**Hand-over note: visit to a prosthetics supplier**

The customer supplies fitting clinics and wants a right above-elbow myoelectric arm for adults: socket, powered elbow, powered wrist and a five-digit hand. The clinics scan each limb, fit the arm and service it with hand tools. Volume is 150 a year.

**What it must do**
- Lift 5 kg in the hand, 305 mm from the elbow axis. With the elbow locked, bear 230 N there through the palm.
- Bend from 20° off straight to at least 130°, in 1.2 s or less with an empty hand.
- Turn the palm half a turn in 2.5 s, with a 1 kg bottle held 100 mm off the wrist's axis.
- Drive each digit on its own: closed in 1.5 s, with at least 6 N at the fingertip.
- Let the wearer turn the forearm about the upper arm by hand, 70° each way.
- Never drop the load if power fails. The wearer must then be able to free the elbow with the other hand.
- Last a 16-hour day on one charge.

**Limits**
- 2.1 kg complete.
- 430 mm from elbow axis to open fingertip. Forearm 95 mm wide at most, to pass a sleeve. Palm 85 mm across the four finger knuckles.
- The hand comes off without tools.

**What it meets**
- Limbs about 85 mm across at the brim, ending at least 95 mm above the elbow axis.
- The clinics' stock electrodes, two per arm: 27 x 18 x 9.5 mm, on a 7.4 V supply.
- Shoulder harness of 20 mm webbing.

**Surroundings:** sweat in the socket, light rain on the sleeve. The hand is worn in a glove. ISO 22523 applies.

**Money:** they aim for a build cost of €9,000 an arm, with no more than €15,000 of tooling in all. Processes and suppliers are open.

# The design

## What the loads ask of the elbow

The elbow sees two cases, both with the forearm level.

- **Lifting:** 5 kg x 9.81 x 0.305 m = 15.0 Nm. The forearm and hand add an estimated 1.6 Nm, so 16.6 Nm.
- **Locked:** 230 N x 0.305 m = 70 Nm.

The locked case is over four times the lifting case, so it sizes the structure. Lifting sizes the motor.

## Choices that shape the arm

| Question | Taken | Rejected | Why |
|---|---|---|---|
| Elbow gearing | Strain wave, 100:1, about 70 % efficient | Worm of the same ratio, about 40 % | For 15.2 Nm the worm needs 0.38 Nm from the motor, the strain wave 0.22 |
| Holding the load | Spring-applied brake on the motor shaft | Ratchet at the output | A ratchet 44 mm across takes 3.2 kN on its tooth and holds only in steps |
| Help with lifting | Spring and strap | Motor alone | 16.6 Nm is 1.6 over the drive's rated 15; the spring cuts that to 0.2 |
| Digits | A motor in each | One in the palm, with a differential | It saves four 17 g motors but can't drive one digit alone |
| Shells | Powder printing | Moulding | 23 kinds of printed piece would leave €652 for each mould |

Printing also lets every socket follow its own scan.

## A drive inside the ball

Gear, motor and brake lie in line on the elbow's axis, between two side arms. The arms' outer faces are 73.2 mm apart, and their covers bring the joint to 82.6 mm.

The frameless motor gives 0.22 Nm at 7.5 A: 0.22 x 100 x 0.7 = 15.4 Nm. The drive is rated at 15 Nm, with 18 Nm at peak. The brake ratchets at 0.5 Nm, or 0.5 x 100 / 0.7 = 71 Nm at the elbow with the gear's friction, but only 50 Nm without it. It closes when power fails. A cord to a knob on the ball's neck opens it for as long as it is pulled, and a spring draws its lever back.

All the drive's moment leaves through the outer arm, because the inner one runs free on a bronze bush. Beside the outer arm's cable window, bending reaches about 500 MPa. That is the yield of 7075 aluminium, so the arms are 42CrMo4 steel, which must be ordered quenched and tempered to yield at about 900 MPa. Two 4 mm dowels, 32.5 mm apart, lead the moment into the chassis.

The controller works from 15° to 145°. Padded metal stops lie 2° beyond.

## A spring that pulls harder as the arm rises

A spiral spring in a drum pulls a strap fixed below the socket. The strap winds on a fusee whose radius falls from 14.4 to 5.1 mm, so the help grows from about 0.6 Nm with the arm hanging to 1.4 Nm with it level. That leaves the motor 15.2 Nm. A dial under the forearm trims the help by up to a third through a self-locking worm.

## Turning the upper arm and the wrist

The upper arm turns on a 48 mm plain bearing, held by a friction band of about 4 Nm (an estimate). A pin in a notch stops it at 80° each way, so the wires above need only a slack loop.

The wrist takes a bought rotator. The locked load acts 94 mm beyond the hand's upper bearing, and the two bearings stand 13 mm apart. The upper one therefore carries 230 x 107 / 13 = 1.9 kN, against a static rating of about 2.3 kN for a 6804.

A sprung pawl holds the hand. A fingernail lifts its lip, and the hand draws off.

## Five digits on one drive

Forks 17 mm wide stand at a pitch of 17.5 mm, which keeps the palm inside its limit. Each first segment holds a 10 mm motor. Motor, 64:1 planetary, mitre gears and 25:1 worm give 2.4 mNm x 1,600 x 0.26 = 1.0 Nm, rated at 0.98. The worm locks itself, so a grip needs no current.

A tendon bends the fingertip 1.09 times as far as the knuckle. It also costs force: 0.98 / (0.090 + 1.09 x 0.038) = 7.5 N at a straight fingertip, not the 10.9 N that the lever alone suggests.

| Axis | Needed, Nm | Given, Nm |
|---|---|---|
| Elbow, lifting | 15.2 | 15 rated, 18 peak |
| Elbow, locked | 70.4 after spring help | brake 50, or 71 with gear friction; gear 70 momentary |
| Wrist | 1.0 | 1.5 |
| Finger | 0.79 | 0.98 |

With 5 kg shared evenly by four fingers and hanging at their middle joints, each knuckle needs at most 12.3 N x 52 mm = 0.64 Nm.

## Pieces at 150 a year

| Pieces | Material | Process and what it asks |
|---|---|---|
| Sockets, shells, covers, finger tubes | PA12 | Powder printed; walls of 1.4 to 2.5 mm on the large shells, clips printed in |
| Ball core, chassis, palm frame, knuckle housings | 7075-T6 | Milled; inside corners rounded for the cutter |
| Rings, turntable, gear housing | 7075-T6 | Turned; anodising isn't in the model yet |
| Side arms, output shaft | 42CrMo4 | Milled or turned, nickel plated |
| Worm wheels, bushes | Phosphor bronze | Hobbed, turned |
| Digit worms | Stainless 420 | Turned, hardened, polished |
| Finger pads | NBR | Moulded; one shape for all five digits |

Motors, strain wave set, brake, rotator, bearings, battery and electrodes are bought. Small volume doesn't pay for making any of them.

## Wires through the joints

The elbow's supply and signals pass through the hollow drive. A tube bonded into the output shaft keeps them off the spinning rotor. From mid-range they twist 65° over about 54 mm, or 1,200° a metre. Finger leads loop round the knuckles in sleeves.

Against sweat, rubber lips seal the electrode windows, a boot closes the socket's plug, and the two boards nearest the limb are varnished.

## Building and opening it

1. Build the drive into the ball core, then add neck cover, turntable and drive board.
2. Build chassis, assist, main board and battery, and join them to the ball by the side arms.
3. Fit ball cover, inner cover, shell, dial and joint covers.
4. Fit wrist ring, rotator and the finished hand.
5. Screw on the socket, pin its thread, and slide in the liner with its electrodes.

To reach the battery, take off the hand, rotator, dial and two shell screws, then draw the shell off toward the wrist. Circlip pliers and a hex key are all the tools it takes.

## Check against the brief

| Target | Verdict |
|---|---|
| Lift 5 kg at 305 mm | To be tested: even with full spring help, 15.2 Nm is just over the drive's rated 15, so the lift draws on its 18 Nm peak. Short lifts only, until the motor's heating at that load is worked out; if it can't lift 5 kg as often as the day asks, it must be a stronger one |
| 230 N locked | Missed: over the gear's momentary limit of 70 Nm by 0.4 with full spring help, by 0.8 with the dial turned down. A rare load, not a daily one, but a wearer leaning on the hand could fall. The gear must become a size 17, good for over 100 Nm for a moment, and the brake must hold (70.2 + 1.6) / 100 = 0.72 Nm without counting on friction; both enlarge the ball and eat into the 0.2 kg left |
| Palm frame under 230 N | To be tested; estimated below 280 MPa |
| Elbow 20° to 130°, 1.2 s | Range met, 15° to 145°. 130° / 135°/s = 0.96 s; starting time to be tested |
| Half turn of the palm in 2.5 s | 180 / 81 = 2.2 s at rated speed; to be tested with the bottle |
| Digits 1.5 s, 6 N | 90 / 75 = 1.2 s and 7.5 N; gear losses to be tested. Both sums leave out the glove, whose resistance must be measured |
| Upper arm 70° each way | Met: 80° |
| Power failure | To be tested: the brake closes and the cord frees it. Led on to the socket, the cord would be taken up by about 40 mm as the upper arm turns 80°, and turning would free the elbow. It therefore ends at a knob on the ball's neck, below the turning joint. The knob is on the side toward the body, where the forearm never covers it: at 145° it still clears the forearm by about 3 mm. The pull needed under load isn't known yet, and a stronger brake raises it. Whether the other hand can grip the knob at every bend, and whether a sleeve can catch it and drop the load, is to be tried; if one can, the knob needs a guard |
| 16 hours | To be tested: electronics take 0.055 A x 16 h = 0.9 of 1.9 Ah, leaving about 8 minutes of full elbow current |
| 2.1 kg | To be weighed: the arm as drawn comes to 1.9 kg, of which the socket's 0.35 is an estimate. Glove, harness and what the larger gear and brake add must share the 0.2 kg left |
| 430, 95 and 85 mm | Length and palm met: about 385 and 73 mm. The forearm's 83 mm, or 86 across the release knob, is to be checked again with the larger gear and brake, which have 8 mm to grow into |
| Limb end at 95 mm | To be checked: the liner's floor is 84 mm above the axis, but a size 17 gear is 60 mm across, not 50, and lifts it by about 5. At the brim the liner as drawn is about 88 mm across inside, for limbs of about 85; each is to be fitted to its scan |
| Electrodes, 7.4 V, webbing | Met: windows of 27.8 x 18.8 mm take the 27 x 18 electrodes, and the battery gives 7.4 V; the harness slots are 21 mm long for 20 mm webbing |
| Hand off without tools | Met: a fingernail frees the pawl |
| Sweat, rain, glove | To be tested; the hand has no seals and relies on its glove. The forearm's gaps are open to rain too, so the main and palm boards must also be varnished |
| ISO 22523 | To be tested |
| €9,000 and €15,000 | Not costed; printing, bought drives and shared digit parts serve both. Parts and rubber moulds must be priced before release |

Two weak spots remain open, and the customer is still to be asked about them. The fixed gear ratio gives the forearm no free swing in walking. The digits have no position sensors, so the hand knows only that a motor has stalled.

The model that follows still has the smaller gear and brake. Both hold up its release, because either could let the elbow give way under load.

design.py (build123d, millimetres) builds the pieces and their assembly, and ends with product, the parts list, where each made piece names the folder of its shop programs. Its other words: bodies: what moves as one, the first standing still; joins: how the copies of a body hold; joints: a tree, each at 0 in the pose drawn; stops: copies that meet at the end of a range; couples: gears, screws, belts and cables; springs: their two ends; cables: drawn only; order: each copy with the way it comes from, and how far; show: about six seconds of the product at work; stands: false if it is held, hung or bolted down; mounted: what a wall, door or bench holds; yearly: how many are made in a year; spec: the ratings, loads, sizes and flows of such a product; drives: what moves each axis; tools: tool points with their payload; harnesses: wires and cables with their ends, holds and runs, cut to length; tolerances: datums, sizes and fits that matter, by piece. Part 1 of 4:

FILE: design.py
"""Right above-elbow myoelectric arm: socket, powered elbow with lift assist, wrist rotator and five-motor hand."""
import functools
import math
from bisect import bisect
from collections import namedtuple
from itertools import accumulate

from build123d import *


X, Y, Z = Vector(1, 0, 0), Vector(0, 1, 0), Vector(0, 0, 1)
CUT, KEEP = Mode.SUBTRACT, Mode.INTERSECT
PITCH = {2: 0.4, 2.5: 0.45, 3: 0.5, 4: 0.7}
CLEAR = {2: 2.4, 2.5: 2.9, 3: 3.4, 4: 4.5}
SEAT, PRESS, RUN, BOND = 0.01, 0.02, 0.04, 0.1  # on a diameter: interference of bearings and of hubs, running play, bond line
# kind: drill, flat (flat-bottomed), ream or tap; sink: the diameter of a countersink
Bore = namedtuple("Bore", "at along d depth kind sink through", defaults=("drill", 0, True))


def polar(r, degrees):
    return r * math.cos(math.radians(degrees)), r * math.sin(math.radians(degrees))


def circle_of(d, count, first=0):
    return [polar(d / 2, first + 360 * k / count) for k in range(count)]


def sunk(point, along, m, depth):
    """Clearance hole with the seat of an ISO 10642 head."""
    return Bore(point, along, CLEAR[m], depth, "drill", 2.24 * m)


def radial(r, degrees, z):
    """A point on a cylinder about Z, and the way in from there."""
    return Vector(*polar(r, degrees), z), Vector(*polar(-1, degrees), 0)


def at(origin, z=Z, x=None):
    return Location(Plane(origin=origin, x_dir=x, z_dir=z))


# ---------------------------------------------------------------- axes and pose
BALL_R, LEAN, TURN = 28.5, 8.5, 35
ELBOW_POSE, ELBOW_RANGE, HUMERAL_RANGE = 130, (15, 145), 80
NECK_OFFSET = 6  # the upper arm's axis lies behind the elbow's
FOREARM_LENGTH, HAND_START, WRIST_POSE = 213, 222, -20
KNUCKLE_RANGE, TIP_RATIO = 90, 1.09
LONG, SHORT, THUMB_LENGTH = 52, 44, 58  # knuckle to middle joint; to the thumb's cap
FINGER_PITCH = 17.5
FINGERS = {"index": (-12, 1.5 * FINGER_PITCH, 71, LONG), "middle": (-12, 0.5 * FINGER_PITCH, 73, LONG),
           "ring": (-12, -0.5 * FINGER_PITCH, 67, LONG), "little": (-8, -1.5 * FINGER_PITCH, 54, SHORT)}
THUMB_PIVOT, THUMB_REACH = Vector(1.5, 21, 33), 24
THUMB_SWING, THUMB_RANGE = 95, (-45, 15)

# Forearm: X along the elbow's axis toward the body, Y to the front, Z to the wrist.
FORE = Pos(0, 0, BALL_R + 0.5) * Rot(0, -LEAN, 0) * Rot(0, 0, TURN)
BALL = FORE * Rot(ELBOW_POSE - 180, 0, 0)  # Z to the shoulder, Y to the back
UPPER = BALL * Pos(0, NECK_OFFSET, 0)
DRIVE = BALL * Location(Plane.YZ)  # Z along the elbow's axis
WRIST = FORE * Rot(0, 0, WRIST_POSE)
HAND = WRIST * Pos(0, 0, HAND_START)  # X out of the palm, Y to the thumb
FLEXED = Rot(ELBOW_RANGE[1] - 180, 0, 0) * Pos(0, NECK_OFFSET, 0)  # the socket at full flexion, seen from the forearm

# ---------------------------------------------------------------- skins
# Rows: along, across from and to, depth from and to, fullness (front, back), widest line.
FOREARM_ROWS = [(z, -half, half, -back, front, n, 0) for z, half, back, front, n in (
    (0, 39.5, 32.5, 25, (2.6, 2.6)), (16, 41.3, 36, 27, (2.6, 2.5)), (46, 41.5, 39, 28, (2.5, 2.4)), (80, 40.5, 39.5, 28, (2.2, 2.5)),
    (110, 38.5, 38, 28, (2.1, 2.5)), (145, 34.5, 34, 27.5, (2.1, 2.4)), (170, 30.5, 30, 27, (2, 2.2)), (193, 27, 26.5, 26, (2, 2.1)),
    (FOREARM_LENGTH, 25, 25, 25, (2, 2)))]
SHELL_WALL, SHELL_RIBS = 2.2, (9, 14)  # a rib spreads the load of each shell screw
FRONT_RIB, SHELL_RIM = (12, 1.1), 1.6  # the rib's flat and height; the round of the rim at the elbow
SCOOP = [(10, -5), (10, 38, 80), (17, 78, 60), (32, 108), (60, 108), (60, -5)]  # side view of the opening for the upper arm
SCOOP_ARCH = [(-34, 69), (-28, 85, 20), (0, 105.5, 15), (28, 85, 20), (34, 69)]  # its front view: the rim ends in a land 1 wide
DIAL_Z, DIAL_D, DIAL_RECESS, DIAL_TOP, DIAL_BACK = 108, 30, 39, -36.5, -30
SHELL_SCREWS = [(46, -38.6, 16), (150, -32.7, 12)]  # along, head's face, length
COVER_R, COVER_TAB, COVER_END, COVER_FACE, COVER_WALL = 14, 10, 16, 41.3, 1.1
BALL_HALF, BALL_WALL, HUB_R = 32.5, 1.6, 17
BALL_PROFILE = [(0, BALL_R), (10, 28), (20, 26), (27, 22.5), (31, 17)]  # along the axis, radius
NECK_PROFILE = [(33.8, 28.6), (33.8, 17, 16), (22, -2)]  # radius, height
BALL_SPLIT, SEAM_W, SEAM_DEPTH = 15, 0.8, 0.5  # tilt of the seam between the two ball covers, and its groove
BALL_SCREW_X, BALL_SCREW_ANGLE, BALL_SCREW_R = 6.7, 202.5, 28.1
SOCKET_PROFILE = [(36.5, 29), (39, 70), (42.5, 120), (47.5, 170), (51.5, 235)]  # above 200
LINER_PROFILE = [(9, 82), (20, 89), (27, 104), (32, 130), (41, 170), (46, 205), (48.5, 235)]
LINER_ROOM = [(8.5, 83.8), (18.9, 90.2), (25.4, 104.4), (30.4, 130), (39.4, 170), (44.4, 205), (46.9, 235)]  # the thin wall gives with the limb
SOCKET_WALL, SOCKET_EDGE, SOCKET_TRIM, TRIM_TILT = 2.5, 30.5, 200, 20
HARNESS_EYES, HARNESS_SLOT, HARNESS_BAR = [(-110, 186), (110, 186), (180, 197)], (21, 2.5), 6  # angle and height, for 20 mm webbing
SOCKET_SCREWS = [(a, 147, 45) for a in (-82, 150, 34)]  # angle, height, radius
PALM_ROWS = [(0, -19.5, 19.5, -19.5, 19.5, (2, 2), 0), (9, -22.5, 21.5, -20.5, 20.5, (2.1, 2.1), 0), (18, -28, 26.5, -22, 20, (2.3, 2.2), -2),
             (29, -33, 34.5, -23.5, 14.5, (2.8, 2.3), -5), (40, -37, 38.5, -25.5, 9, (3.6, 2.5), -7.5), (54, -38.5, 39, -27.5, 6.5, (4.2, 2.9), -9),
             (78, -38.5, 39, -28, 6, (4.2, 3.1), -9)]
PALM_WALL, PALM_HALF, PALM_SEAM, CUFF_R, CUFF_H = 1.4, 36.6, -2, 20.6, 7.5
FAIRING = [(39, -25), (54, -28.8), (76, -28.9)]  # crest of the rib between two knuckles: along, depth
PALM_TOP = [(-40, -1), (-40, 65), (-20, 65, 4), (-14, 68, 4), (-3, 68, 4), (3, 74, 4), (18, 74, 4), (40, 71), (40, -1)]  # seen from the palm
PALM_SIDE = [(-40, -1), (-40, 50), (-24, 50), (-21, 65.5, 7), (3, 65.5, 11), (4, 50), (30, 50), (30, -1)]  # the little finger's side plate

# ---------------------------------------------------------------- upper-arm rotation
# Turned pieces: (diameter, z) or (diameter, z, chamfer), outside and inside, both with z rising.
Turned = namedtuple("Turned", "outside inside", defaults=((),))
RING_Z, RING_TOP, RING_D, RING_THREAD, RING_BORE, RING_SEAT = 29, 51, 70, 64, 59, 36
JOURNAL, BRIM, PAD_TOP, DECK, RIM_D, RIM_BORE, SKIRT_D = 48, 23, 27, 30, 64, 56.6, 53
RING_COLLAR_D, RING_COLLAR_BORE, DISH_FLOOR, DISH_BARB, DISH_KEY = RING_BORE - 0.2, 54.4, 48.8, 40.8, (6, 2)
RING_FLUTE = (4, 0.8)  # across its ribs; it keys the bond against turning
SOCKET_RING = Turned([(RING_D, RING_Z, 0.4), *[p for z in (31.5, 34.5, 41) for p in ((RING_D, z), (68, z), (68, z + 2), (RING_D, z + 2))], (RING_D, RING_TOP, 0.5)],
                     [(RING_THREAD, RING_Z), (RING_THREAD, 34), (64.6, 34), (64.6, RING_SEAT), (RING_BORE, RING_SEAT, 0.4), (RING_BORE, RING_TOP, 0.6)])
THREADED_RING = Turned([(SKIRT_D, BRIM, 0.4), (SKIRT_D, RING_Z), (RING_THREAD, RING_Z, 0.7), (RING_THREAD, RING_SEAT, 0.7), (RING_COLLAR_D, RING_SEAT), (RING_COLLAR_D, DISH_FLOOR, 0.5)],
                       [(48.8, BRIM), (48.8, RING_Z), (JOURNAL, RING_Z + 0.4), (JOURNAL, RING_SEAT, 0.3), (RING_COLLAR_BORE, RING_SEAT),
                        (RING_COLLAR_BORE, DISH_BARB - 2.3), (55.6, DISH_BARB - 2.3), (55.6, DISH_BARB - 0.2), (RING_COLLAR_BORE, DISH_BARB + 0.8), (RING_COLLAR_BORE, DISH_FLOOR, 0.3)])
TURNTABLE = Turned([(RIM_D, 21, 0.5), (RIM_D, 28.6, 0.3), (JOURNAL - 0.08, 28.6), (JOURNAL - 0.08, 36.05), (45.5, 36.05), (45.5, 37.35), (JOURNAL - 0.08, 37.35), (JOURNAL - 0.08, 38.8, 0.4)],
                   [(45, 21, 0.4), (45, PAD_TOP), (10, PAD_TOP), (10, DECK), (43, DECK), (43, 38.8, 0.3)])
DECK_SCREWS = [(6.5, -14.5), (6.5, 6), (13.5, -11), (13.5, 5)]
DRIVE_BOARD_HOLES, DRIVE_BOARD_R, DRIVE_BOARD_EDGE = [(-17.5, -3), (17.5, -3)], 20.8, 10
DECK_SLOT = (2, 16.8, 16, 5.4)  # centre, length, width
RIM_SCREW_Z, STOP_PIN_D, STOP_PIN_Z, STOP_NOTCH_TOP = 25.6, 2.5, 24.6, 26.2
TURNTABLE_HOLES = [*[sunk((x, y, DECK), -Z, 3, 3) for x, y in DECK_SCREWS], *[Bore((x, y, DECK), -Z, 2, 3, "tap") for x, y in DRIVE_BOARD_HOLES]]
RIM_HOLES = [Bore(*radial(RIM_D / 2, 90, RIM_SCREW_Z), 4, 4.2, "tap"), Bore(*radial(RIM_D / 2, -90, RIM_SCREW_Z), 3, 4.2, "tap"),
             Bore(*radial(RIM_D / 2, 180, STOP_PIN_Z), STOP_PIN_D - PRESS, 10, "ream")]
# Both rings are screwed home and drilled as a pair, in a jig that takes the collar's key notch. The socket is bonded hole on hole, and so is clocked to the stops.
LOCK_ANGLE, LOCK_Z, LOCK_TIP_R = 20, 38.7, 27.4
RING_LOCK_HOLE = Bore(*radial(RING_D / 2, LOCK_ANGLE, LOCK_Z), 3, 5.6, "tap")
COLLAR_LOCK_HOLE = Bore(*radial(RING_COLLAR_D / 2, LOCK_ANGLE, LOCK_Z), 3, 2.3, "tap")  # the set screw runs on into it, and pins the thread
BOARD_T, SPACER = 1.0, 2.0
DISH_TOP, PORT_SINK, PORT_BOARD_Z, PORT_R, PORT_W, CAP_T, CAP_SQUEEZE = 50.3, 0.3, 43, 20, 4.8, 3, 0.3
LIVE_PORT, BLIND_PORTS = (-90, 11), [(-57, 9.4), (-26, 9.4), (1, 6.6)]  # angle, length
PORT_BOARD = [(-9, -24, 2), (9, -24, 2), (14.5, -19, 2), (14.5, -3, 2), (-4.8, -3, 1), (-4.8, 13, 1), (-21, 13, 1), (-21, -13, 2)]
PORT_BOARD_HOLES = [(-8, -8), (8, -7)]
ELECTRODE, ELECTRODE_Z, ELECTRODE_R, ELECTRODE_TILT = (18, 27, 9.5), 122, 26, 10
ELECTRODE_BAND, BAND_POST = (30, 12, 1), 3  # a rubber band holds each electrode on the skin
# Against sweat, a greased rubber lip closes each window round its electrode, a boot closes the live port, and the two boards below are varnished.
WINDOW_FRAME, SEAL_Z, SEAL_STRETCH, ELECTRODE_PLUG_Z, BOOT_TOP, BOOT_BORE = 2, (4.6, 5.6), 0.2, 7.1, 56, 2.1
CORD_D = 1.2

# ---------------------------------------------------------------- elbow drive, along the elbow's axis
ARM_IN, ARM_OUT, OUTPUT_HEX, HEX_END, ARM_HUB_D, ARM_HUB_END, STUB_END = 33, 36.6, 13, 30.8, 20.6, 31.3, 36
SPLINE_D, SPLINE_HALF, CUP_FLOOR, CUP_BOSS, GEAR_RATIO = 50, 3, -20.5, 2.4, 100  # size 14 strain wave set
SPLINE_SCREWS, CUP_SCREWS, CAP_SCREWS = circle_of(44, 8, 5), circle_of(18.5, 8), circle_of(35.5, 4)
CUP_PINS, CAP_PIN, PILOT_D, PILOT_Z = circle_of(19.6, 4, 22.5), polar(17, 315), 39, 20.8
STATOR_D, STATOR_Z, CORE_END, CORE_D, CAP_FLANGE, CAP_END = 38, (4, 18), 22, 41, 24, 32.3
COLLAR_D, BARREL_D, BRAKE_D, BRAKE_END = 52.4, 38.3, 27, 28
OUTPUT_BEARING, SMALL_BEARING, PILOT_BEARING, WRIST_BEARING = (15, 24, 5), (10, 15, 3), (8, 12, 3.5), (20, 32, 7)
OUTPUT_BEARING_Z, PILOT_BEARING_Z, TUBE_Z, CABLE_BUSH_Z = -31, -14.5, (-22, 24), (-31.5, -28.5)
# The output bearing alone locates the drive: its inner ring lies between the shaft's shoulder and the side arm, its outer ring under a retaining ring.
# The small bearing slides in the core, where a wave washer takes up the stack's 0.25 either way and preloads both rotor bearings.
SHOULDER_D, OUTPUT_CLIP, SMALL_BEARING_Z, WAVE_WASHER_Z, BEARING_BOSS_D = 17.5, (22.2, 26, 0.6), 17.4, (20.4, 21.2), 17
GEAR_HOUSING = Turned([(27, -CAP_END, 0.4), (27, -29.2), (BARREL_D, -22.5), (BARREL_D, -6), (SPLINE_D, -6, 0.4), (SPLINE_D, -SPLINE_HALF), (38, -SPLINE_HALF), (38, -2)],
                      [(21.5, -CAP_END), (21.5, OUTPUT_BEARING_Z), (24 - PRESS, OUTPUT_BEARING_Z), (24 - PRESS, -26, 0.3), (OUTPUT_CLIP[1], -26), (OUTPUT_CLIP[1], -25.35), (25, -25.35), (25, -24), (36.1, -21), (36.1, -2)])
OUTPUT_SHAFT = Turned([(14.8, -ARM_OUT, 0.4), (14.8, -HEX_END), (15, 0.3 - HEX_END), (15, -26), (SHOULDER_D, -26), (SHOULDER_D, -25), (24, -25, 0.3), (24, CUP_FLOOR, 0.3), (11, CUP_FLOOR), (11, -17.5, 0.3),
                       (9, -17.5), (9, PILOT_BEARING_Z), (8 - SEAT, PILOT_BEARING_Z), (8 - SEAT, -10.7, 0.3)], [(10, -ARM_OUT), (6 + BOND, -ARM_IN), (6 + BOND, -10.7)])
ROTOR_SHAFT = Turned([(14.5, PILOT_BEARING_Z, 0.3), (14.5, -3.3), (13 + PRESS, -3.3), (13 + PRESS, 5.5, 0.3), (11.46, 5.5), (11.46, SMALL_BEARING_Z, 0.1), (10, SMALL_BEARING_Z), (10, 24.5, 0.3)],
                     [(12 - SEAT, PILOT_BEARING_Z, 0.3), (12 - SEAT, -11), (10.8, -11), (10.8, -10), (7, -10), (7, 24.5)])
BRAKE_FLATS, FLATS_Z = 8.8, 21.7  # the brake's disc floats on them
GUIDE_Z, GUIDE_THROAT, BRAKE_BORE = 25, 4, 13
BRAKE_CAP = Turned([(CORE_D, PILOT_Z, 0.2), (CORE_D, CAP_FLANGE, 0.3), (29.4, CAP_FLANGE), (29.4, 28.4), (27, 29.6), (27, CAP_END, 0.3), (12.6, CAP_END), (12.6, ARM_IN - 0.1), (10 - RUN, ARM_IN - 0.1), (10 - RUN, STUB_END, 0.3)],
                   [(PILOT_D, PILOT_Z, 0.3), (PILOT_D, CORE_END), (BRAKE_D, CORE_END, 0.3), (BRAKE_D, BRAKE_END), (4, BRAKE_END), (4, STUB_END)])
ARM_BUSH_D = 14
ARM_BUSH = Turned([(ARM_BUSH_D + 2 * PRESS, ARM_IN, 0.3), (ARM_BUSH_D + 2 * PRESS, ARM_OUT - 0.1, 0.3)], [(10, ARM_IN, 0.3), (10, ARM_OUT - 0.1)])
WIRE_WAY, WIRE_WAY_W, WIRE_WAY_TOP = 60, 4.4, 31.6  # where the cable leaves the cap, from the back toward the shoulder
BRAKE_LEADS, CAP_SLOT_R = 18, 19  # open slots take the brake's leads and lever
# The cord frees the brake for as long as it is pulled; let go, a spring draws the lever back to the side of its slot, and the elbow is locked again.
LEVER_ANGLE, LEVER_THROW, LEVER_Z, LEVER_EYE, LEVER_HOOK, LEVER_W, RELEASE_PIN = 225, 15, (25, 26), 15.5, 17.3, 3, (1.5, 5)
RELEASE_ENDS = [Vector(*polar(r, a), sum(LEVER_Z) / 2) for r, a in ((LEVER_HOOK, LEVER_ANGLE), (18.4, 257))]
RELEASE_SPRING, RELEASE_SPRING_LENGTH = {"wire": 0.3, "outer": 2.6, "active_coils": 17, "free_length": 5.7, "ends": "hooks"}, 7.4  # lengths between the hooks; 0.4 N of initial tension
RELEASE_PIN_HOLE = Bore((RELEASE_ENDS[1].X, RELEASE_ENDS[1].Y, CAP_FLANGE), -Z, RELEASE_PIN[0], 2)
CAP_SLOTS = [(WIRE_WAY_W, WIRE_WAY_TOP, WIRE_WAY), (3.6, BRAKE_END, BRAKE_LEADS), *[(w, top, LEVER_ANGLE - LEVER_THROW / 2) for w, top in ((8.4, CAP_FLANGE + 0.2), (6.8, LEVER_Z[1] + 1))]]
STATOR_LEADS, LEAD_SLOT = 22, (6.4, 23.2, 17.5)  # the slot down which they slide: width, radius, end
STOP_R, STOP_W, STOP_END, NOTCH_R, STOP_SPARE = (8.2, 13.1), 5, 30, 7, 2  # the elbow's stop lug; its notch ends so many degrees past the range
NOTCH_FLOOR, STOP_PAD = STOP_END - 0.3, (1.5, STOP_W + 0.7)
PAD_HOLE = Bore((-STOP_W / 2, 10.7, STOP_END + 1.4), X, STOP_PAD[0], STOP_W)
CORE_HOLES = [*[Bore((SPLINE_HALF, y, z), X, 3, 6, "tap", 0, z < 10) for y, z in SPLINE_SCREWS], *[Bore((CORE_END, y, z), -X, 2, 4, "tap") for y, z in CAP_SCREWS],
              Bore((CORE_END, *CAP_PIN), -X, 2.5 - PRESS, 4, "ream"), *[Bore((x, y + NECK_OFFSET, PAD_TOP), -Z, 3, 5.8, "tap", 0, False) for x, y in DECK_SCREWS]]
BALL_SCREW_HOLE = Bore(Vector(BALL_SCREW_X, *polar(SPLINE_D / 2, BALL_SCREW_ANGLE)), Vector(0, *polar(-1, BALL_SCREW_ANGLE)), 2, 4, "tap", 0, False)
BALL_SCREW = at((BALL_SCREW_X, *polar(BALL_SCREW_R, BALL_SCREW_ANGLE)), -BALL_SCREW_HOLE.along)
GEAR_HOUSING_HOLES = [Bore((x, y, -SPLINE_HALF), -Z, CLEAR[3], 3) for x, y in SPLINE_SCREWS]
OUTPUT_HOLES = [Bore((x, y, CUP_FLOOR), -Z, 3, 5.5, "tap") for x, y in CUP_SCREWS]
OUTPUT_PIN_HOLES = [Bore((x, y, CUP_FLOOR), -Z, 2 - PRESS, 4.5, "ream") for x, y in CUP_PINS]
CAP_HOLES = [*[sunk((x, y, CAP_FLANGE), -Z, 2, 2) for x, y in CAP_SCREWS], Bore((*CAP_PIN, CAP_FLANGE), -Z, 2.5, 2, "ream"), RELEASE_PIN_HOLE]

# ---------------------------------------------------------------- forearm frame and lift assist
# The outer arm brings the elbow's moment into the chassis through two dowels.
OUTER_ARM_SCREWS, ARM_PINS, OUTER_ARM_END = [(-4, 64), (-4, 75)], [(-4, 52.5), (-4, 85)], 90
INNER_ARM_SCREWS, INNER_ARM_END = [(-4, 53), *OUTER_ARM_SCREWS], 81
ARM_SCREWS = [(s, y, z) for s, places in ((-1, OUTER_ARM_SCREWS), (1, INNER_ARM_SCREWS)) for y, z in places]
ARM_EYE_R, ARM_WINDOW = 11.5, (0, 31.9, 26.2, 6)  # the cable passes the window, and so do the gear housing's screws
REBATE_R, REBATE = 10.8, 1.6  # behind each eye, for the barbs of its cover
OUTER_ARM_HOLES, INNER_ARM_HOLES = ([sunk((y, z, s * ARM_OUT), -s * Z, 4, ARM_OUT - ARM_IN) for s, y, z in ARM_SCREWS if s == side] for side in (-1, 1))
OUTER_ARM_HOLES += [Bore((y, z, -ARM_OUT), Z, 4, ARM_OUT - ARM_IN, "ream") for y, z in ARM_PINS]
KEEL, FLOOR, LEDGE, WALL_TOP, TONGUE_TOP = -26, -23.5, -14, 2, -20
CHASSIS_SECTION = (21, 23.5, 28, -16.5)  # inside and outside of the webs, inside of the walls, underside of the ledges
CHASSIS_PLAN = [(-12, 39, 2), (12, 39, 2), (12, 48, 3.5), (ARM_IN, 48), (ARM_IN, 80), (28, 86, 4), (28, 100), (10, 100, 3.5), (10, 156, 4), (-10, 156, 4), (-10, 116, 8),
                (-ARM_IN, 94), (-ARM_IN, 48), (-12, 48, 3.5)]
Gearing = namedtuple("Gearing", "module teeth worm_d width length backlash")  # backlash in modules, on worm and wheel each
ASSIST, KNUCKLE = Gearing(0.8, 24, 9.6, 6, 12, 0.03), Gearing(0.5, 25, 6, 3.6, 8.4, 0.1)  # both lead at 4.8 degrees and lock themselves
ARBOR = Vector(0, -7, DIAL_Z - (ASSIST.module * ASSIST.teeth + ASSIST.worm_d) / 2)
ROLLER, ROLLER_D = Vector(0, -14.5, 42), 5
MAIN_BOARD, MAIN_BOARD_HOLES = (-20, 20, 51, 85), [(-17, 54), (17, 54), (0, 82)]
PIN_POCKETS, PIN_POCKET_DEPTH = [(1, 20, 64, 71), (-12.5, -0.5, 68, 75), (-19.5, -7.5, 77.5, 84.5)], 1.4  # under the tails of the main board's sockets
CRADLE_SCREWS, TROUGH_SCREWS = [(0, 123), (0, 137)], [(-30.3, 58.5), (30.3, 58.5)]
BATTERY, BATTERY_Y, BATTERY_Z, CRADLE_TOP = (52, 22, 35), TONGUE_TOP + 3.2, 117, -10
CRADLE_HALF, TIE_Z, TIE_W, TIE_T = BATTERY[0] / 2 + 2, 130, 3.6, 1.1
POST, DIAL_STOP_R, DIAL_STOP_D, DIAL_FINGER_X = (-11, -4.6), 6, 2, -12.6  # a cross pin in the arbor meets a pin in its post
ARBOR_RANGE = round(180 - math.degrees(math.asin(DIAL_STOP_D / DIAL_STOP_R)), 1)
DIAL_RANGE = ASSIST.teeth * ARBOR_RANGE
CHASSIS_HOLES = [*[Bore((s * ARM_IN, y, z), -s * X, 4, 5.5, "tap") for s, y, z in ARM_SCREWS], *[Bore((-ARM_IN, y, z), X, 4 - PRESS, 5, "ream") for y, z in ARM_PINS],
                 *[Bore((0, KEEL, z), Y, 3, 6, "tap") for z, *_ in SHELL_SCREWS],
                 *[Bore((x, KEEL, z), Y, 2, 2.5, "tap") for x, z in MAIN_BOARD_HOLES], *[Bore((x, KEEL, z), Y, 3, 6, "tap") for x, z in CRADLE_SCREWS],
                 *[Bore((x, WALL_TOP, z), -Y, 2, 5, "tap", 0, False) for x, z in TROUGH_SCREWS],
                 Bore((0, KEEL, DIAL_Z), Y, 7, 12, "ream"), Bore((0, KEEL, DIAL_Z), Y, 9, 6, "flat", 0, False),
                 Bore(ARBOR + 24 * X, X, 5, 4, "ream"), Bore(ARBOR + POST[0] * X, X, 8, POST[1] - POST[0], "ream"), Bore(ROLLER + 10 * X, -X, 2, 20, "ream")]
DIAL_STOP_HOLE = Bore(ARBOR + (POST[0], DIAL_STOP_R, 0), X, DIAL_STOP_D - PRESS, POST[1] - POST[0], "ream")
ASSIST_WORM = Turned([(5, -18.8, 0.4), (5, -14.6), (7 - RUN, -14.6, 0.2), (7 - RUN, -13.75), (6.4, -13.75), (6.4, -13.1), (7 - RUN, -13.1), (7 - RUN, -7),
                      (11.2, -7, 1.4), (11.2, 5, 1.9)])  # the chamfers take the thin ends off the thread
ARBOR_D, ARBOR_FLAT, TANG_SLOT, TANG_FLOOR = 6, 2.2, 1.2, 1.2
DIAL_FINGER_HOLE = Bore((0, 4, DIAL_FINGER_X), -Y, DIAL_STOP_D - PRESS, 8, "ream")
ASSIST_ARBOR = Turned([(8 - RUN, -15.5, 0.4), (8 - RUN, -3), (ARBOR_D - RUN, -3), (ARBOR_D - RUN, 23.9, 0.3), (5 - RUN, 23.9), (5 - RUN, 28.1), (3.2, 28.1), (3.2, 28.75), (5 - RUN, 28.75), (5 - RUN, 30, 0.3)])
ASSIST_WHEEL = Turned([(20.8, -3), (20.8, 3)], [(2 * ARBOR_FLAT, -3), (2 * ARBOR_FLAT, 3)])
STRAP_ROLLER = Turned([(7, -3.8), (7, -2.8), (ROLLER_D, -2.8), (ROLLER_D, 2.8), (7, 2.8), (7, 3.8)], [(2.1, -3.8), (2.1, 3.8)])
DRUM_HOLE = Bore(3.2 * Z, Z, 6.1, 7.4, "ream")
DRUM_D, DRUM_BORE, DRUM_Z, SPIRAL_Z = 31.2, 29, (9.5, 20.6), (10.8, 19.3)
SPIRAL_T, SPIRAL_PITCH, SPIRAL_TURNS = 0.4, 0.77, 14
# The strap's track on the drum, a fusee: radius and z at its tip, where the arm hangs, and at its root, and the angles of both.
FUSEE_TIP, FUSEE_ROOT, FUSEE_ANGLES, HUB_LAY = (14.4, 8.5), (5.1, 6.8), (40, -140), 4.6

# ---------------------------------------------------------------- wrist
WRIST_BORE, WRIST_START, ROTATOR_SEAT, ROTATOR_FACE, ROTATOR_BACK, WRIST_HEX = 45.4, 180, 183, 189, 155, 10
SLEEVE_D, SLEEVE_Z, WRIST_BEARING_Z, COAX_D, COAX_Z, KEYWAY = 38, (193.3, 214.5), (194.3, 207.3), 14, (199, 211), (4, 16.5)
WRIST_RING = Turned([(WRIST_BORE - BOND, WRIST_START, 0.6), *[p for z in (182, 186.5) for p in ((WRIST_BORE - BOND, z), (43.5, z), (43.5, z + 3), (WRIST_BORE - BOND, z + 3))], (WRIST_BORE - BOND, FOREARM_LENGTH, 0.3)],
                    [(29, WRIST_START), (29, ROTATOR_SEAT), (34, ROTATOR_SEAT), (34, ROTATOR_FACE), (35.7, ROTATOR_FACE), (35.7, ROTATOR_FACE + 1.6), (34, ROTATOR_FACE + 1.6),  # groove to DIN 472
                     (34, SLEEVE_Z[0], 0.3), (SLEEVE_D, SLEEVE_Z[0]), (SLEEVE_D, FOREARM_LENGTH, 0.4)])
SLEEVE_LAND = (WRIST_BEARING_Z[0] + WRIST_BEARING[2], WRIST_BEARING_Z[1])
# Each wrist bearing has one pressed ring and one that slides: the lower is pressed into the sleeve, the upper onto the coupling, each on the bench with its seat backed.
# The two halves then slide together, so no pressing force passes the balls; the sleeve's land, the coupling's shoulder and the circlip locate them both ways.
LOCK_SLEEVE = Turned([(SLEEVE_D - RUN, SLEEVE_Z[0], 0.8), (SLEEVE_D - RUN, 196.3), (35, 196.95), (35, 199), (SLEEVE_D - RUN, 202.5), (SLEEVE_D - RUN, SLEEVE_Z[1], 0.3)],
                     [(32 - PRESS, SLEEVE_Z[0], 0.3), (32 - PRESS, SLEEVE_LAND[0]), (29.6, SLEEVE_LAND[0]), (29.6, SLEEVE_LAND[1]), (32 + SEAT, SLEEVE_LAND[1]), (32 + SEAT, SLEEVE_Z[1], 0.3)])
COUPLING = Turned([(20 - SEAT, 191.4, 0.4), (20 - SEAT, 193), (19, 193), (19, WRIST_BEARING_Z[0]), (20 - SEAT, WRIST_BEARING_Z[0]),  # groove to DIN 471
                   (20 - SEAT, SLEEVE_LAND[1] - 2), (20 + SEAT, SLEEVE_LAND[1] - 1),  # a cone leads onto the pressed seat
                   (20 + SEAT, 214.3), (22.6, 214.3), (22.6, 214.9), (36.5, 214.9, 0.3), (36.5, 218.8), (35.3, 218.8), (35.3, 219.8), (38.5, 219.8, 0.3), (38.5, HAND_START, 0.3), (22 - RUN, HAND_START), (22 - RUN, 223.5, 0.3)],
                  [(WRIST_HEX, 191.4, 1), (WRIST_HEX, COAX_Z[0]), (COAX_D, COAX_Z[0]), (COAX_D, 216, 0.5), (19, 216), (19, 223.5, 0.3)])
# The hand plugs in and a pawl drops behind its sleeve. The shell covers the pawl's tail, so a push only seats it: a nail lifts its sunk lip while the hand is drawn off.
CATCH_PIVOT, CATCH_W, CATCH_FLOOR, CATCH_THROW, CATCH_PIN, CATCH_SPRING_Z = Vector(0, 21.2, 203.3), 8, 19.9, 15, (2.5, 24), 208.7
CATCH_OUTLINE = [(17.6, 197), (19.15, 201.5), (19.15, 205.35, 1.8), (22.9, 205.35, 1.6), (21.92, 211), (24.7, 211, 0.5), (24.7, 204.5, 1.6), (26.2, 203, 1), (26.7, 191, 0.3), (25.8, 191),
                 (24.8, 193, 1.6), (CATCH_FLOOR, 193), (CATCH_FLOOR, 196, 1.6)]
CATCH_POCKET, CATCH_WINDOW, CATCH_BRIDGE = 190.3, (194.3, 207), Vector(0, 25, 207)
CATCH_WELL = [(20, CATCH_POCKET), (20, 212), (CATCH_BRIDGE.Y, 212), (CATCH_BRIDGE.Y, CATCH_BRIDGE.Z), (30, CATCH_BRIDGE.Z), (30, 176), (24.2, 187.5, 8), (24.2, CATCH_POCKET)]  # with the scoop for the nail
CATCH_SPRING, CATCH_SPRING_LENGTH = {"wire": 0.35, "outer": 3, "active_coils": 4, "free_length": 5.6, "ends": "closed"}, 4.1
CATCH_HOLES = [Bore(CATCH_PIVOT + X * CATCH_W / 2, -X, CATCH_PIN[0] + 0.1, CATCH_W), Bore((0, 21.9, CATCH_SPRING_Z), Y, 3.5, CATCH_FLOOR + CATCH_SPRING_LENGTH - 21.9, "flat", 0, False)]
FOOT_SCREWS = circle_of(30.5, 4)
COUPLING_HOLES = [Bore((x, y, HAND_START), -Z, 2.5, 7.2, "tap") for x, y in FOOT_SCREWS]

# ---------------------------------------------------------------- digits: X along the finger, Z to its back, origin on the knuckle's axis
WORM_X, MOTOR_Z, PIP_Z = -(KNUCKLE.module * KNUCKLE.teeth + KNUCKLE.worm_d) / 2, 12.3, 7.3
MOTOR_D, MOTOR_X, BEVEL_TEETH, BEVEL_MODULE, BEVEL_BACK, BEVEL_FACE, BEVEL_D = 10, (-4, 35.7), 14, 0.5, 5, 1.6, 7.2
KNUCKLE_W, KNUCKLE_FRONT, KNUCKLE_FOOT, HUB, NOSE_D, NOSE_END, WHEEL_SLOT, SLOT_BACK, SPINDLE_HEX = 12.2, 8, -6.8, 5.7, 11.6, 13, 6.6, -7.2, 4
KNUCKLE_BACK, KNUCKLE_TOE, KNUCKLE_TOP, KNUCKLE_EDGE, SLOT_TOP = -14.3, -9.6, 18.6, 1, 10.4
# The worm thrusts its upper bush on a shoulder, and its lower one on a cross pin through both cheeks
BUSH_D, BUSH_Z, BUSH_PIN = 8.2, (4.3, 7), (1.5, 12)
BUSH_PIN_HOLE = Bore((WORM_X, KNUCKLE_W / 2, -BUSH_Z[1] - BUSH_PIN[0] / 2), -Y, BUSH_PIN[0], KNUCKLE_W)
CHIN = [(HUB, 1.9), (KNUCKLE_FRONT, 3)]  # the housing's slanted stop face
KNUCKLE_OUTLINE = [(KNUCKLE_BACK, -6.2, 1.1), (-10.9, KNUCKLE_TOE, 1.5), (-7, KNUCKLE_TOE, 1.5), (-4.2, KNUCKLE_FOOT, 2.6), (HUB, KNUCKLE_FOOT, 6), (*CHIN[0], 2.6), CHIN[1],
                   (KNUCKLE_FRONT, KNUCKLE_TOP), (KNUCKLE_BACK, KNUCKLE_TOP, 11)]
KNUCKLE_HOLES = [Bore((0, KNUCKLE_W / 2, 0), -Y, 7, KNUCKLE_W, "ream"), BUSH_PIN_HOLE,
                 Bore((WORM_X, 0, KNUCKLE_TOE), Z, BUSH_D, BUSH_Z[1] - KNUCKLE_TOE, "ream", 0, False), Bore((WORM_X, 0, KNUCKLE_TOE), Z, BEVEL_D + 0.3, 10.6 - KNUCKLE_TOE, "flat", 0, False),
                 Bore((NOSE_END, 0, MOTOR_Z), -X, MOTOR_D, NOSE_END - MOTOR_X[0], "flat", 0, False), Bore((NOSE_END, 0, MOTOR_Z), -X, BEVEL_D + 0.3, 21, "flat", 0, False)]
FINGER_WORM = Turned([(3 - RUN, -6.6, 0.3), (3 - RUN, -4.2), (4, -4.2), (4, -3.9), (7, -3.9), (7, 3.9), (4, 3.9), (4, 4.2), (3 - RUN, 4.2),  # small collars take the thrust
                      (3 - RUN, MOTOR_Z - BEVEL_BACK), (2 + PRESS, MOTOR_Z - BEVEL_BACK), (2 + PRESS, 9.8, 0.2)])
HUB_HEX = SPINDLE_HEX + 0.06
WHEEL_SIDE = [(13.5, 0.4), (13.75, 0.85), (13.75, KNUCKLE.width / 2), (6, KNUCKLE.width / 2), (6, 3.2)]  # its throat wraps the worm
FINGER_WHEEL = Turned([*[(d, -z) for d, z in WHEEL_SIDE[::-1]], *WHEEL_SIDE], [(SPINDLE_HEX, -3.2), (SPINDLE_HEX, 3.2)])
TENDON_D, TENDON_Y, TENDON_FLOOR, KEEL_START = 0.8, 2.75, 5, 20
TENDON_HOLE = Bore((*polar(4.1, -15), KNUCKLE.width / 2), -Z, 1.2, KNUCKLE.width)  # tumbling rounds its mouths
WORM_BUSH = Turned([(BUSH_D + 2 * PRESS, BUSH_Z[0], 0.6), (BUSH_D + 2 * PRESS, BUSH_Z[1], 0.15)], [(3, z) for z in BUSH_Z])  # the large chamfer clears the wheel
KNUCKLE_SLEEVE = Turned([(7 - RUN, 0, 0.3), (7 - RUN, 2.9, 0.3)], [(SPINDLE_HEX, 0), (SPINDLE_HEX, 2.9)])
BASE_W, FORK_GAP, FORK_DEPTH, BASE_SEAT, TANG, TANG_SCREW = 17, 12.5, 16.6, 19.5, (4, 8, 26.5), 23
SPINDLE = Turned([(3.4, -BASE_W / 2), (4.7, 0.8 - BASE_W / 2), (4.7, BASE_W / 2)])  # its nose leads through the fork
SPINDLE_HOLES = [Bore((0, s * BASE_W / 2, 0), -s * Y, 3.9, 3, "drill", 4.8) for s in (-1, 1)]
HEEL, HEEL_W, THUMB_STOP = (6.6, 9), 5.6, 14.5  # the open digit's housing lands on the fork's heel, the thumb's on a rib
# The closed digit's chin lands on a lug that reaches in from an ear of the fork, so its motor stalls on metal, clear of the palm cover
EAR_END, EAR_ROOT, EAR_FILLET, STOP_LUG_X, STOP_LUG_Y = 10.5, -2.5, 1.6, 7.2, WHEEL_SLOT / 2 + 0.4
STOP_EAR = [polar(HUB, 37), (*CHIN[0], EAR_FILLET), CHIN[1], (EAR_END, 1.8), (EAR_END, -1.5)]
BASE_HOLES = [*SPINDLE_HOLES, Bore((TANG[0], 0, -TANG_SCREW), -X, 3, TANG[0], "tap")]
PIVOT_D, PIVOT_LENGTH, DISC_STACK = 5, 16, 2.1  # the thumb's pivot screw is tight on its shoulder, which sets the disc springs
PIVOT_SEAT = PIVOT_LENGTH - DISC_STACK - 2 * HUB
SWIVEL_HOLES = [*SPINDLE_HOLES, Bore((HUB, 0, -THUMB_REACH), -X, PIVOT_D, 2 * HUB, "ream")]
TUBE_D, CLEVIS_W, CLEVIS_SLOT, TONGUE_W, LEAD_GRIP = 13, 12, 7, 6.4, 24
TUBE_LUG = [(KNUCKLE_FRONT + 0.3, 11), (KNUCKLE_FRONT + 0.3, 2.6, 3), (16.5, 2.6, 4), (16.5, 11)]  # two cheeks shield leads and tendon where they leave the knuckle
CLEVIS_OUTLINE = [(-5, -4.6, 3), (7, -4.6, 6), (7, 11.2, 6), (-3, 11.2), (-5, 5)]  # about the middle joint
SPRING_ROOT, SPRING_END = (4.5, 4), (22.5, 2.5)  # pins of the return spring, in the first segment and in the tip
# At 0.14 N/mm it holds the tip open with 0.9 N or 3.9 N mm, seven times the tip's weight, and pulls 2.2 N when the tip is closed, which its hooks bear for millions of grips.
RETURN_SPRING = {"wire": 0.35, "outer": 3.4, "active_coils": 33, "free_length": 14.2, "initial_tension": 0.5, "ends": "hooks"}
TIP_D, TIP_RISE, TIP_START, CAP_TILT, PEG_D, PEG = 10, 1.2, 7.4, 15, 4.5, 5
TIP_HOLES = [Bore(-Y * TONGUE_W / 2, Y, 2.2, TONGUE_W), Bore((SPRING_END[0], -5.1, SPRING_END[1]), Y, 1, 10.2)]
TIP_END, TENDON_TIE, EYELET = {LONG: 28, SHORT: 25}, (3.3, -0.5), (1.2, 2, 4.6)

# ---------------------------------------------------------------- palm
FOOT_D, FOOT_H, PLATE_X = 35.8, 8.5, (-12, -8)
RIB_X, RIB_GAP, RIB_TOP, WAIST_Z = -15.2, 8.8, 35.5, 10.6  # two ribs on the plate's back bring the hand's moment through the waist into the foot
COVER_SCREWS, COVER_SCREW_Z, COVER_SCREW_R, PALM_SCREW = (-57, 57, 166, -166), 5.5, 19.6, (0, 44.5)
BACK_SCREW, BACK_SCREW_X = (0, 18), -21.5
PALM_BOARD, PALM_BOARD_HOLES = (-17.4, 15, 11.5, 41), [(-11, 14.5), (12, 38)]
LUG_TOP, LUG_H, LUG_HALF = THUMB_PIVOT.Z - HUB, 7.2, 3.5
PALM_PROPS = [(FINGER_PITCH, 68), (0.7 - FINGER_PITCH, 62)]  # the palm cover bears on the forks
FRAME_HOLES = [*[Bore((x, y, 0), Z, CLEAR[2.5], FOOT_H) for x, y in FOOT_SCREWS], Bore(THUMB_PIVOT - Z * HUB, -Z, PIVOT_D, PIVOT_SEAT, "flat", 0, False),
               Bore(THUMB_PIVOT - Z * (HUB + PIVOT_SEAT), -Z, 4, LUG_H - PIVOT_SEAT, "tap"),
               *[Bore((PLATE_X[0], y, z - TANG_SCREW), X, CLEAR[3], 4) for _, y, z, _ in FINGERS.values()], Bore((PLATE_X[0], *PALM_SCREW), X, CLEAR[2.5], 4),
               *[Bore((PLATE_X[0], y, z), X, 2, 4, "tap") for y, z in (*PALM_BOARD_HOLES, BACK_SCREW)], Bore((RIB_X, *PALM_BOARD_HOLES[0]), X, 2.1, PLATE_X[0] - RIB_X, "flat", 0, False)]
FOOT_HOLES = [Bore(*radial(FOOT_D / 2, a, COVER_SCREW_Z), 2, 3.8, "tap", 0, False) for a in COVER_SCREWS]


# ================================================================ shapes that many pieces use
def outline(points, plane=Plane.XY):
    """A flat face through corners (u, v) or (u, v, radius)."""
    corners, edges, ends = [Vector(p[0], p[1]) for p in points], [], []
    for k, p in enumerate(points):
        here = corners[k]
        if len(p) < 3:
            ends.append((here, here))
            continue
        a, b = (corners[k - 1] - here).normalized(), (corners[(k + 1) % len(points)] - here).normalized()
        half = math.acos(a.dot(b)) / 2
        ends.append((here + a * (p[2] / math.tan(half)), here + b * (p[2] / math.tan(half))))
        edges.append(Edge.make_three_point_arc(ends[-1][0], here + (a + b).normalized() * (p[2] / math.sin(half) - p[2]), ends[-1][1]))
    edges += [Edge.make_line(ends[k - 1][1], ends[k][0]) for k in range(len(points)) if (ends[k - 1][1] - ends[k][0]).length > 1e-6]
    return plane * Face(Wire(edges))


def prism(points, plane, start, end):
    """The outline drawn out along the plane's normal."""
    return Solid.extrude(outline(points, plane.offset(start)), plane.z_dir * (end - start))


def rod(start, along, d, length):
    return Solid.make_cylinder(d / 2, length, Plane(origin=start, z_dir=along))


def block(x0, x1, y0, y1, z0, z1):
    return Solid.make_box(abs(x1 - x0), abs(y1 - y0), abs(z1 - z0), Plane((min(x0, x1), min(y0, y1), min(z0, z1))))


def oblong(u0, u1, v0, v1, r):
    return [(u0, v0, r), (u1, v0, r), (u1, v1, r), (u0, v1, r)]


def hexagon(flats):
    return circle_of(flats / math.cos(math.pi / 6), 6)


def chamfered(side, inward):
    """One side of a turned piece as (radius, z), its chamfers drawn out."""
    line = [Vector(p[0] / 2, p[1]) for p in side]
    line = [line[0] + X * inward, *line, line[-1] + X * inward]
    return [(q.X, q.Y) for k, p in enumerate(side, 1) for q in ([line[k] + (line[j] - line[k]).normalized() * p[2] for j in (k - 1, k + 1)] if len(p) > 2 else [line[k]])]


def half_section(piece):
    outside = chamfered(piece.outside, -1)
    inside = chamfered(piece.inside, 1) if piece.inside else [(0, outside[0][1]), (0, outside[-1][1])]
    return outline(outside + inside[::-1], Plane.XZ)


def sector(r0, r1, z0, z1, middle, angle):
    return Solid.revolve(outline([(r0, z0), (r1, z0), (r1, z1), (r0, z1)], Plane.XZ), angle, Axis.Z).rotate(Axis.Z, middle - angle / 2)


def drill(holes, spot=0):
    """Cuts the holes into the piece that is being built; spot: the height of a spot face over countersinks."""
    for h in holes:
        side = [(h.sink / 2, -spot), (h.sink / 2, 0), (h.d / 2, (h.sink - h.d) / 2)][not spot:] if h.sink else [(h.d / 2, 0)]
        side.append((h.d / 2, h.depth))
        point = 0.3 * h.d if h.kind == "drill" and not h.through else 0
        if h.kind == "tap" and not h.through:
            side += [((h.d - PITCH[h.d]) / 2, h.depth + more * PITCH[h.d]) for more in (0, 1.6)]
        add(at(h.at, h.along) * Solid.revolve(outline([(0, side[0][1]), *side, (0, side[-1][1] + point)], Plane.XZ), 360, Axis.Z), mode=CUT)


def section(x, y0, y1, z0, z1, above, below, mid):
    """A link's outline across X; a fullness of 2 is an ellipse, 4 nearly square."""
    y, half, edges = (y0 + y1) / 2, (y1 - y0) / 2, []
    for high, power in ((z1 - mid, above), (z0 - mid, below)):
        turns = [k * math.pi / 400 for k in range(401)]
        rise = [abs(math.sin(t)) ** (2 / power) if 0 < k < 400 else 0 for k, t in enumerate(turns)]
        fine = [Vector(x, y + half * math.copysign(abs(math.cos(t)) ** (2 / power), math.cos(t)), mid + high * r) for t, r in zip(turns, rise)]
        run = [0, *accumulate((b - a).length for a, b in zip(fine, fine[1:]))]
        spots = [(bisect(run, s := run[-1] * k / 12) - 1, s) for k in range(1, 12)]
        points = [fine[0], *(fine[i] + (fine[i + 1] - fine[i]) * ((s - run[i]) / (run[i + 1] - run[i])) for i, s in spots), fine[-1]]
        ways = [Vector(0, 0, way * high).normalized() * (run[-1] / 12) for way in (1, -1)]
        edges.append(Edge.make_spline(points, ways, parameters=list(range(13)), scale=False))
    return Wire(edges)


def even(rows, count=16):
    """Rows at even steps, on curves through the given ones that never overshoot them."""
    flat = [(*r[:5], *r[5], r[6]) for r in rows]
    steps = [b[0] - a[0] for a, b in zip(flat, flat[1:])]
    rates = [[(v - u) / h for u, v in zip(a, b)] for a, b, h in zip(flat, flat[1:], steps)]
    slopes = [rates[0], *([2 * p * q / (p + q) if p * q > 0 else 0 for p, q in zip(a, b)] for a, b in zip(rates, rates[1:])), rates[-1]]
    for i in range(count):
        s, k = i * sum(steps) / (count - 1), 0
        while k < len(steps) - 1 and s > steps[k]:
            s, k = s - steps[k], k + 1
        t, h = s / steps[k], steps[k]
        yield [(1 + 2 * t) * (1 - t) ** 2 * a + t * (1 - t) ** 2 * h * p + t * t * (3 - 2 * t) * b + t * t * (t - 1) * h * q for a, b, p, q in zip(flat[k], flat[k + 1], slopes[k], slopes[k + 1])]


def body(rows, front, wall):
    """A smooth solid along Z through the rows; with a wall, the room inside it, which runs past both ends."""
    if wall:
        last = len(rows) - 1
        slope = lambda k, i: (rows[min(k + 1, last)][i] - rows[max(k - 1, 0)][i]) / (rows[min(k + 1, last)][0] - rows[max(k - 1, 0)][0])
        rows = [(r[0] + 0.5 * ((k == last) - (k == 0)), *(r[i] + wall * math.hypot(1, slope(k, i)) * (1 if i % 2 else -1) for i in range(1, 5)), *r[5:]) for k, r in enumerate(rows)]
    return Solid.make_loft([Plane(origin=(0, 0, 0), x_dir=Z, z_dir=front) * section(*r) for r in even(rows)])


@functools.cache
def forearm_body(wall=0.0):
    return body(FOREARM_ROWS, Y, wall)


@functools.cache
def palm_body(wall=0.0):
    return body(PALM_ROWS, X, wall) & block(-50, 50, wall - PALM_HALF, PALM_HALF - wall, -5, 90)


def spun(profile, grow=0.0):
    """A solid about Z whose side is a smooth curve through (radius, z)."""
    points = [Vector(r + grow, 0, z) for r, z in profile]
    rest = [points[-1], Z * points[-1].Z, Z * points[0].Z, points[0]]
    return Solid.revolve(Face(Wire([Edge.make_spline(points), *(Edge.make_line(a, b) for a, b in zip(rest, rest[1:]))])), 360, Axis.Z).rotate(Axis.Z, 60)


# ================================================================ socket
def socket_trim():
    """All above the brim, which rises toward the shoulder's outside."""
    return block(-90, 90, -90, 90, 0, 80).rotate(Axis.Y, TRIM_TILT).translate(Z * SOCKET_TRIM)


def socket_screw_places():
    return [Rot(0, 0, a) * Pos(r - 0.8, 0, z) * Rot(0, 96, 0) for a, z, r in SOCKET_SCREWS]


def electrode_places():
    """Over biceps and triceps; Z points away from the skin."""
    return [Rot(0, 0, a) * Pos(0, -ELECTRODE_R, ELECTRODE_Z) * Rot(90 + ELECTRODE_TILT, 0, 0) for a in (0, 180)]


def make_outer_socket():
    with BuildPart() as part:
        loft([Pos(0, 0, z) * Face(Wire.make_circle(r)) for r, z in SOCKET_PROFILE])
        add(spun(SOCKET_PROFILE, -SOCKET_WALL) & block(-60, 60, -60, 60, RING_TOP + 2, 240), mode=CUT)
        add([rod(Z * RING_Z, Z, RING_D + BOND, RING_TOP - RING_Z), rod(Z * RING_TOP, Z, 65, 3), rod(Z * SOCKET_EDGE, -Z, 80, 5), socket_trim()], mode=CUT)
        # the shoulder harness is looped round the bar between each pair of slots
        length, width = HARNESS_SLOT
        for a, z in HARNESS_EYES:
            add([prism(oblong(-length / 2, length / 2, low, low + width, 1.2), Plane.YZ, 40, 55).rotate(Axis.Z, a) for low in (z + HARNESS_BAR / 2, z - HARNESS_BAR / 2 - width)], mode=CUT)
        add(rod(*radial(RING_D / 2 + 3, LOCK_ANGLE, LOCK_Z), 3.6, 4), mode=CUT)
        for place in socket_screw_places():
            add([place * rod((0, 0, 0), Z, 7.6, 3), place * rod((0, 0, 0), -Z, 3.8, 4)], mode=CUT)
    return part.part


def round_electrode(grow):
    w, h, _ = ELECTRODE
    return oblong(-w / 2 - grow, w / 2 + grow, -h / 2 - grow, h / 2 + grow, 3 + grow)


def make_inner_socket():
    t, (span, band, _) = ELECTRODE[2], ELECTRODE_BAND
    with BuildPart() as part:
        add(spun(LINER_PROFILE))
        # two collars bear on the outer socket; the electrodes' leads pass the lower one
        seat = spun(SOCKET_PROFILE, -SOCKET_WALL - 0.25)
        add([seat & socket_trim().translate(-6 * Z), *(seat & block(s * 9, s * 50, -50, 50, 96, 96 + SOCKET_WALL) for s in (-1, 1))])
        add([place * rod(-1.95 * Z, -Z, 9, 9) for place in socket_screw_places()])
        add([place * prism(round_electrode(WINDOW_FRAME), Plane.XY, 0, SEAL_Z[0]) for place in electrode_places()])
        add([place * prism(round_electrode(WINDOW_FRAME + 0.5), Plane.XY, SEAL_Z[0], t) for place in electrode_places()], mode=CUT)
        add([place * block(s * (span / 2 - BAND_POST), s * span / 2, -band / 2, band / 2, -1, t - 1) for place in electrode_places() for s in (-1, 1)])
        add(spun(LINER_ROOM), mode=CUT)
        add(socket_trim(), mode=CUT)
        add([place * rod((0, 0, 0), -Z, 2.7, 8.6) for place in socket_screw_places()], mode=CUT)
        add([place * prism(round_electrode(0.4), Plane.XY, -4, 8) for place in electrode_places()], mode=CUT)
    return part.part


def make_electrode_band():
    span, width, thick = ELECTRODE_BAND
    with BuildPart() as part:
        extrude(outline(oblong(-span / 2, span / 2, -width / 2, width / 2, 1)), thick, dir=Z)
    return part.part


def make_electrode_seal():
    """Drawn at its free size."""
    with BuildPart() as part:
        with BuildSketch():
            add(outline(round_electrode(WINDOW_FRAME)))
            add(outline(round_electrode(-SEAL_STRETCH)), mode=CUT)
        extrude(amount=SEAL_Z[1] - SEAL_Z[0])
    return part.part


def make_cord_knob():
    """The cord's knot lies in its hollow."""
    with BuildPart() as part:
        revolve(outline([(0.8, 0), (2, 0), (4, 8, 4), (3.2, 11), (2, 11), (2, 6), (0.8, 5)], Plane.XZ), Axis.Z)
    return part.part


# ================================================================ elbow ball and forearm skin
def lump(wall):
    side = [(r - wall, x - wall * x / 40) for x, r in BALL_PROFILE]
    barrel = spun([(r, -x) for r, x in side[:0:-1]] + side).rotate(Axis.Z, 120).rotate(Axis.Y, 90)
    (r0, z0), (r1, z1, round_), (r2, z2) = NECK_PROFILE
    neck = outline([(0, z0 + wall), (r0 - wall, z0 + wall), (r1 - wall, z1 + wall / 3, round_ - wall), (r2 - wall, z2 + wall / 2), (0, z2 + wall / 2)], Plane.XZ)
    return barrel, Solid.revolve(neck, 360, Axis.Z).rotate(Axis.Z, -90).translate(Y * NECK_OFFSET)


@functools.cache
def ball_skin():
    with BuildPart() as part:
        add([*lump(0), rod(-X * BALL_HALF, X, 2 * HUB_R, 2 * BALL_HALF)])
        for room in (*lump(BALL_WALL), rod(-40 * X, X, 27 + BOND, 80)):
            add(room, mode=CUT)
    return part.part


def above_ball_seam():
    return block(-50, 50, -60, 60, 0, 60).rotate(Axis.X, BALL_SPLIT)


CLAMP_Y, CORD_EXIT = -33.2, Vector(33.6, 7, 19.5)
CORD_KNOB = at(CORD_EXIT + 0.4 * X, X)  # on the ball, so that turning the upper arm can't pull the cord


def make_neck_cover():
    with BuildPart() as part:
        add(ball_skin())
        add(above_ball_seam(), mode=KEEP)
        # the seam's groove
        add(block(-30.5, 30.5, -60, 60, -1, SEAM_W).rotate(Axis.X, BALL_SPLIT) - lump(SEAM_DEPTH)[0] - lump(SEAM_DEPTH)[1], mode=CUT)
        # window for the friction screw and seat of the strap clamp; the release cord leaves at the side
        add(prism(oblong(-6, 6, RIM_SCREW_Z - 2.4, RIM_SCREW_Z + 2.1, 2.2), Plane.XZ, -45, -30), mode=CUT)
        add(block(-8, 8, -40, CLAMP_Y + NECK_OFFSET, 19, 30), mode=CUT)
        cable_way = [(12, 25), (20, 25), (20, 28.8), (15, 31.5), (12, 31.5)]
        add(Location(Plane.YZ) * prism(cable_way, Plane.XZ, -WIRE_WAY_W / 2, WIRE_WAY_W / 2).rotate(Axis.Z, WIRE_WAY), mode=CUT)
        drill([Bore((0, -30, RIM_SCREW_Z), Y, CLEAR[3], 6), Bore(CORD_EXIT + 4 * X, -X, 2.6, 8)])
    return part.part


def make_ball_cover():
    with BuildPart() as part:
        add(ball_skin())
        add(above_ball_seam(), mode=CUT)
        # two open rings snap round the gear housing and the core, and a screw keeps them there
        place = Rot(BALL_SPLIT, 0, 0) * Location(Plane.YZ)
        for r, start, end in ((BARREL_D / 2, -20, -11), (CORE_D / 2, 17, 20.5)):
            middle = (start + end) / 2
            add([place * sector(r, r + 2.2, start, end, 270, 212), place * sector(r + 1, 35, middle - 1, middle + 1, 270, 120) & lump(BALL_WALL / 2)[0]])
        add(BALL_SCREW * rod(-0.5 * Z, -Z, 5.6, BALL_SCREW_R - SPLINE_D / 2 - 0.5) - rod((0, 0, 0), X, COLLAR_D + 0.6, 4.7))
        drill([sunk(BALL_SCREW.position, BALL_SCREW_HOLE.along, 2, 4)], spot=1)
    return part.part


def make_joint_cover():
    """Z outward along the elbow's axis, Y to the wrist."""
    skirt, roof, ledge = COVER_R - COVER_WALL, COVER_FACE - COVER_WALL, ARM_IN + REBATE
    with BuildPart() as part:
        with BuildSketch(Plane.XY.offset(ARM_IN)):
            Circle(COVER_R)
            Rectangle(2 * COVER_TAB, COVER_END, align=(Align.CENTER, Align.MIN))
        extrude(amount=COVER_FACE - ARM_IN)
        fillet(part.edges().group_by(Axis.Z)[-1].filter_by(lambda e: e.center().Y < COVER_END - 0.1), 2.5)
        revolve(outline([(0, ARM_IN), (skirt, ARM_IN), (skirt, roof, 1.4), (0, roof)], Plane.XZ), Axis.Z, mode=CUT)
        add([block(COVER_WALL - COVER_TAB, COVER_TAB - COVER_WALL, 0, COVER_END, ARM_IN, ARM_OUT), block(-4, 4, 0, COVER_END, ARM_OUT, roof)], mode=CUT)
        # four ribs centre it on the side arm's eye, two rest on the eye's face, and three barbs catch behind it
        add([block(ARM_EYE_R + 0.1, skirt + 0.1, -1, 1, ledge + 0.3, roof + 0.1).rotate(Axis.Z, a) for a in (30, 150, 225, 315)])
        add([block(9.8, skirt + 0.1, -1.5, 1.5, ARM_OUT, roof + 0.1).rotate(Axis.Z, a) for a in (225, 315)])
        barb = [(skirt + 0.3, ARM_IN), (ARM_EYE_R + 0.05, ARM_IN), (ARM_EYE_R - 0.5, ledge - 0.6), (ARM_EYE_R - 0.5, ledge - 0.5), (ARM_EYE_R, ledge), (skirt + 0.3, ledge)]
        add([prism(barb, Plane.XZ, -1.5, 1.5).rotate(Axis.Z, a) for a in (0, 180, 270)])
    return part.part
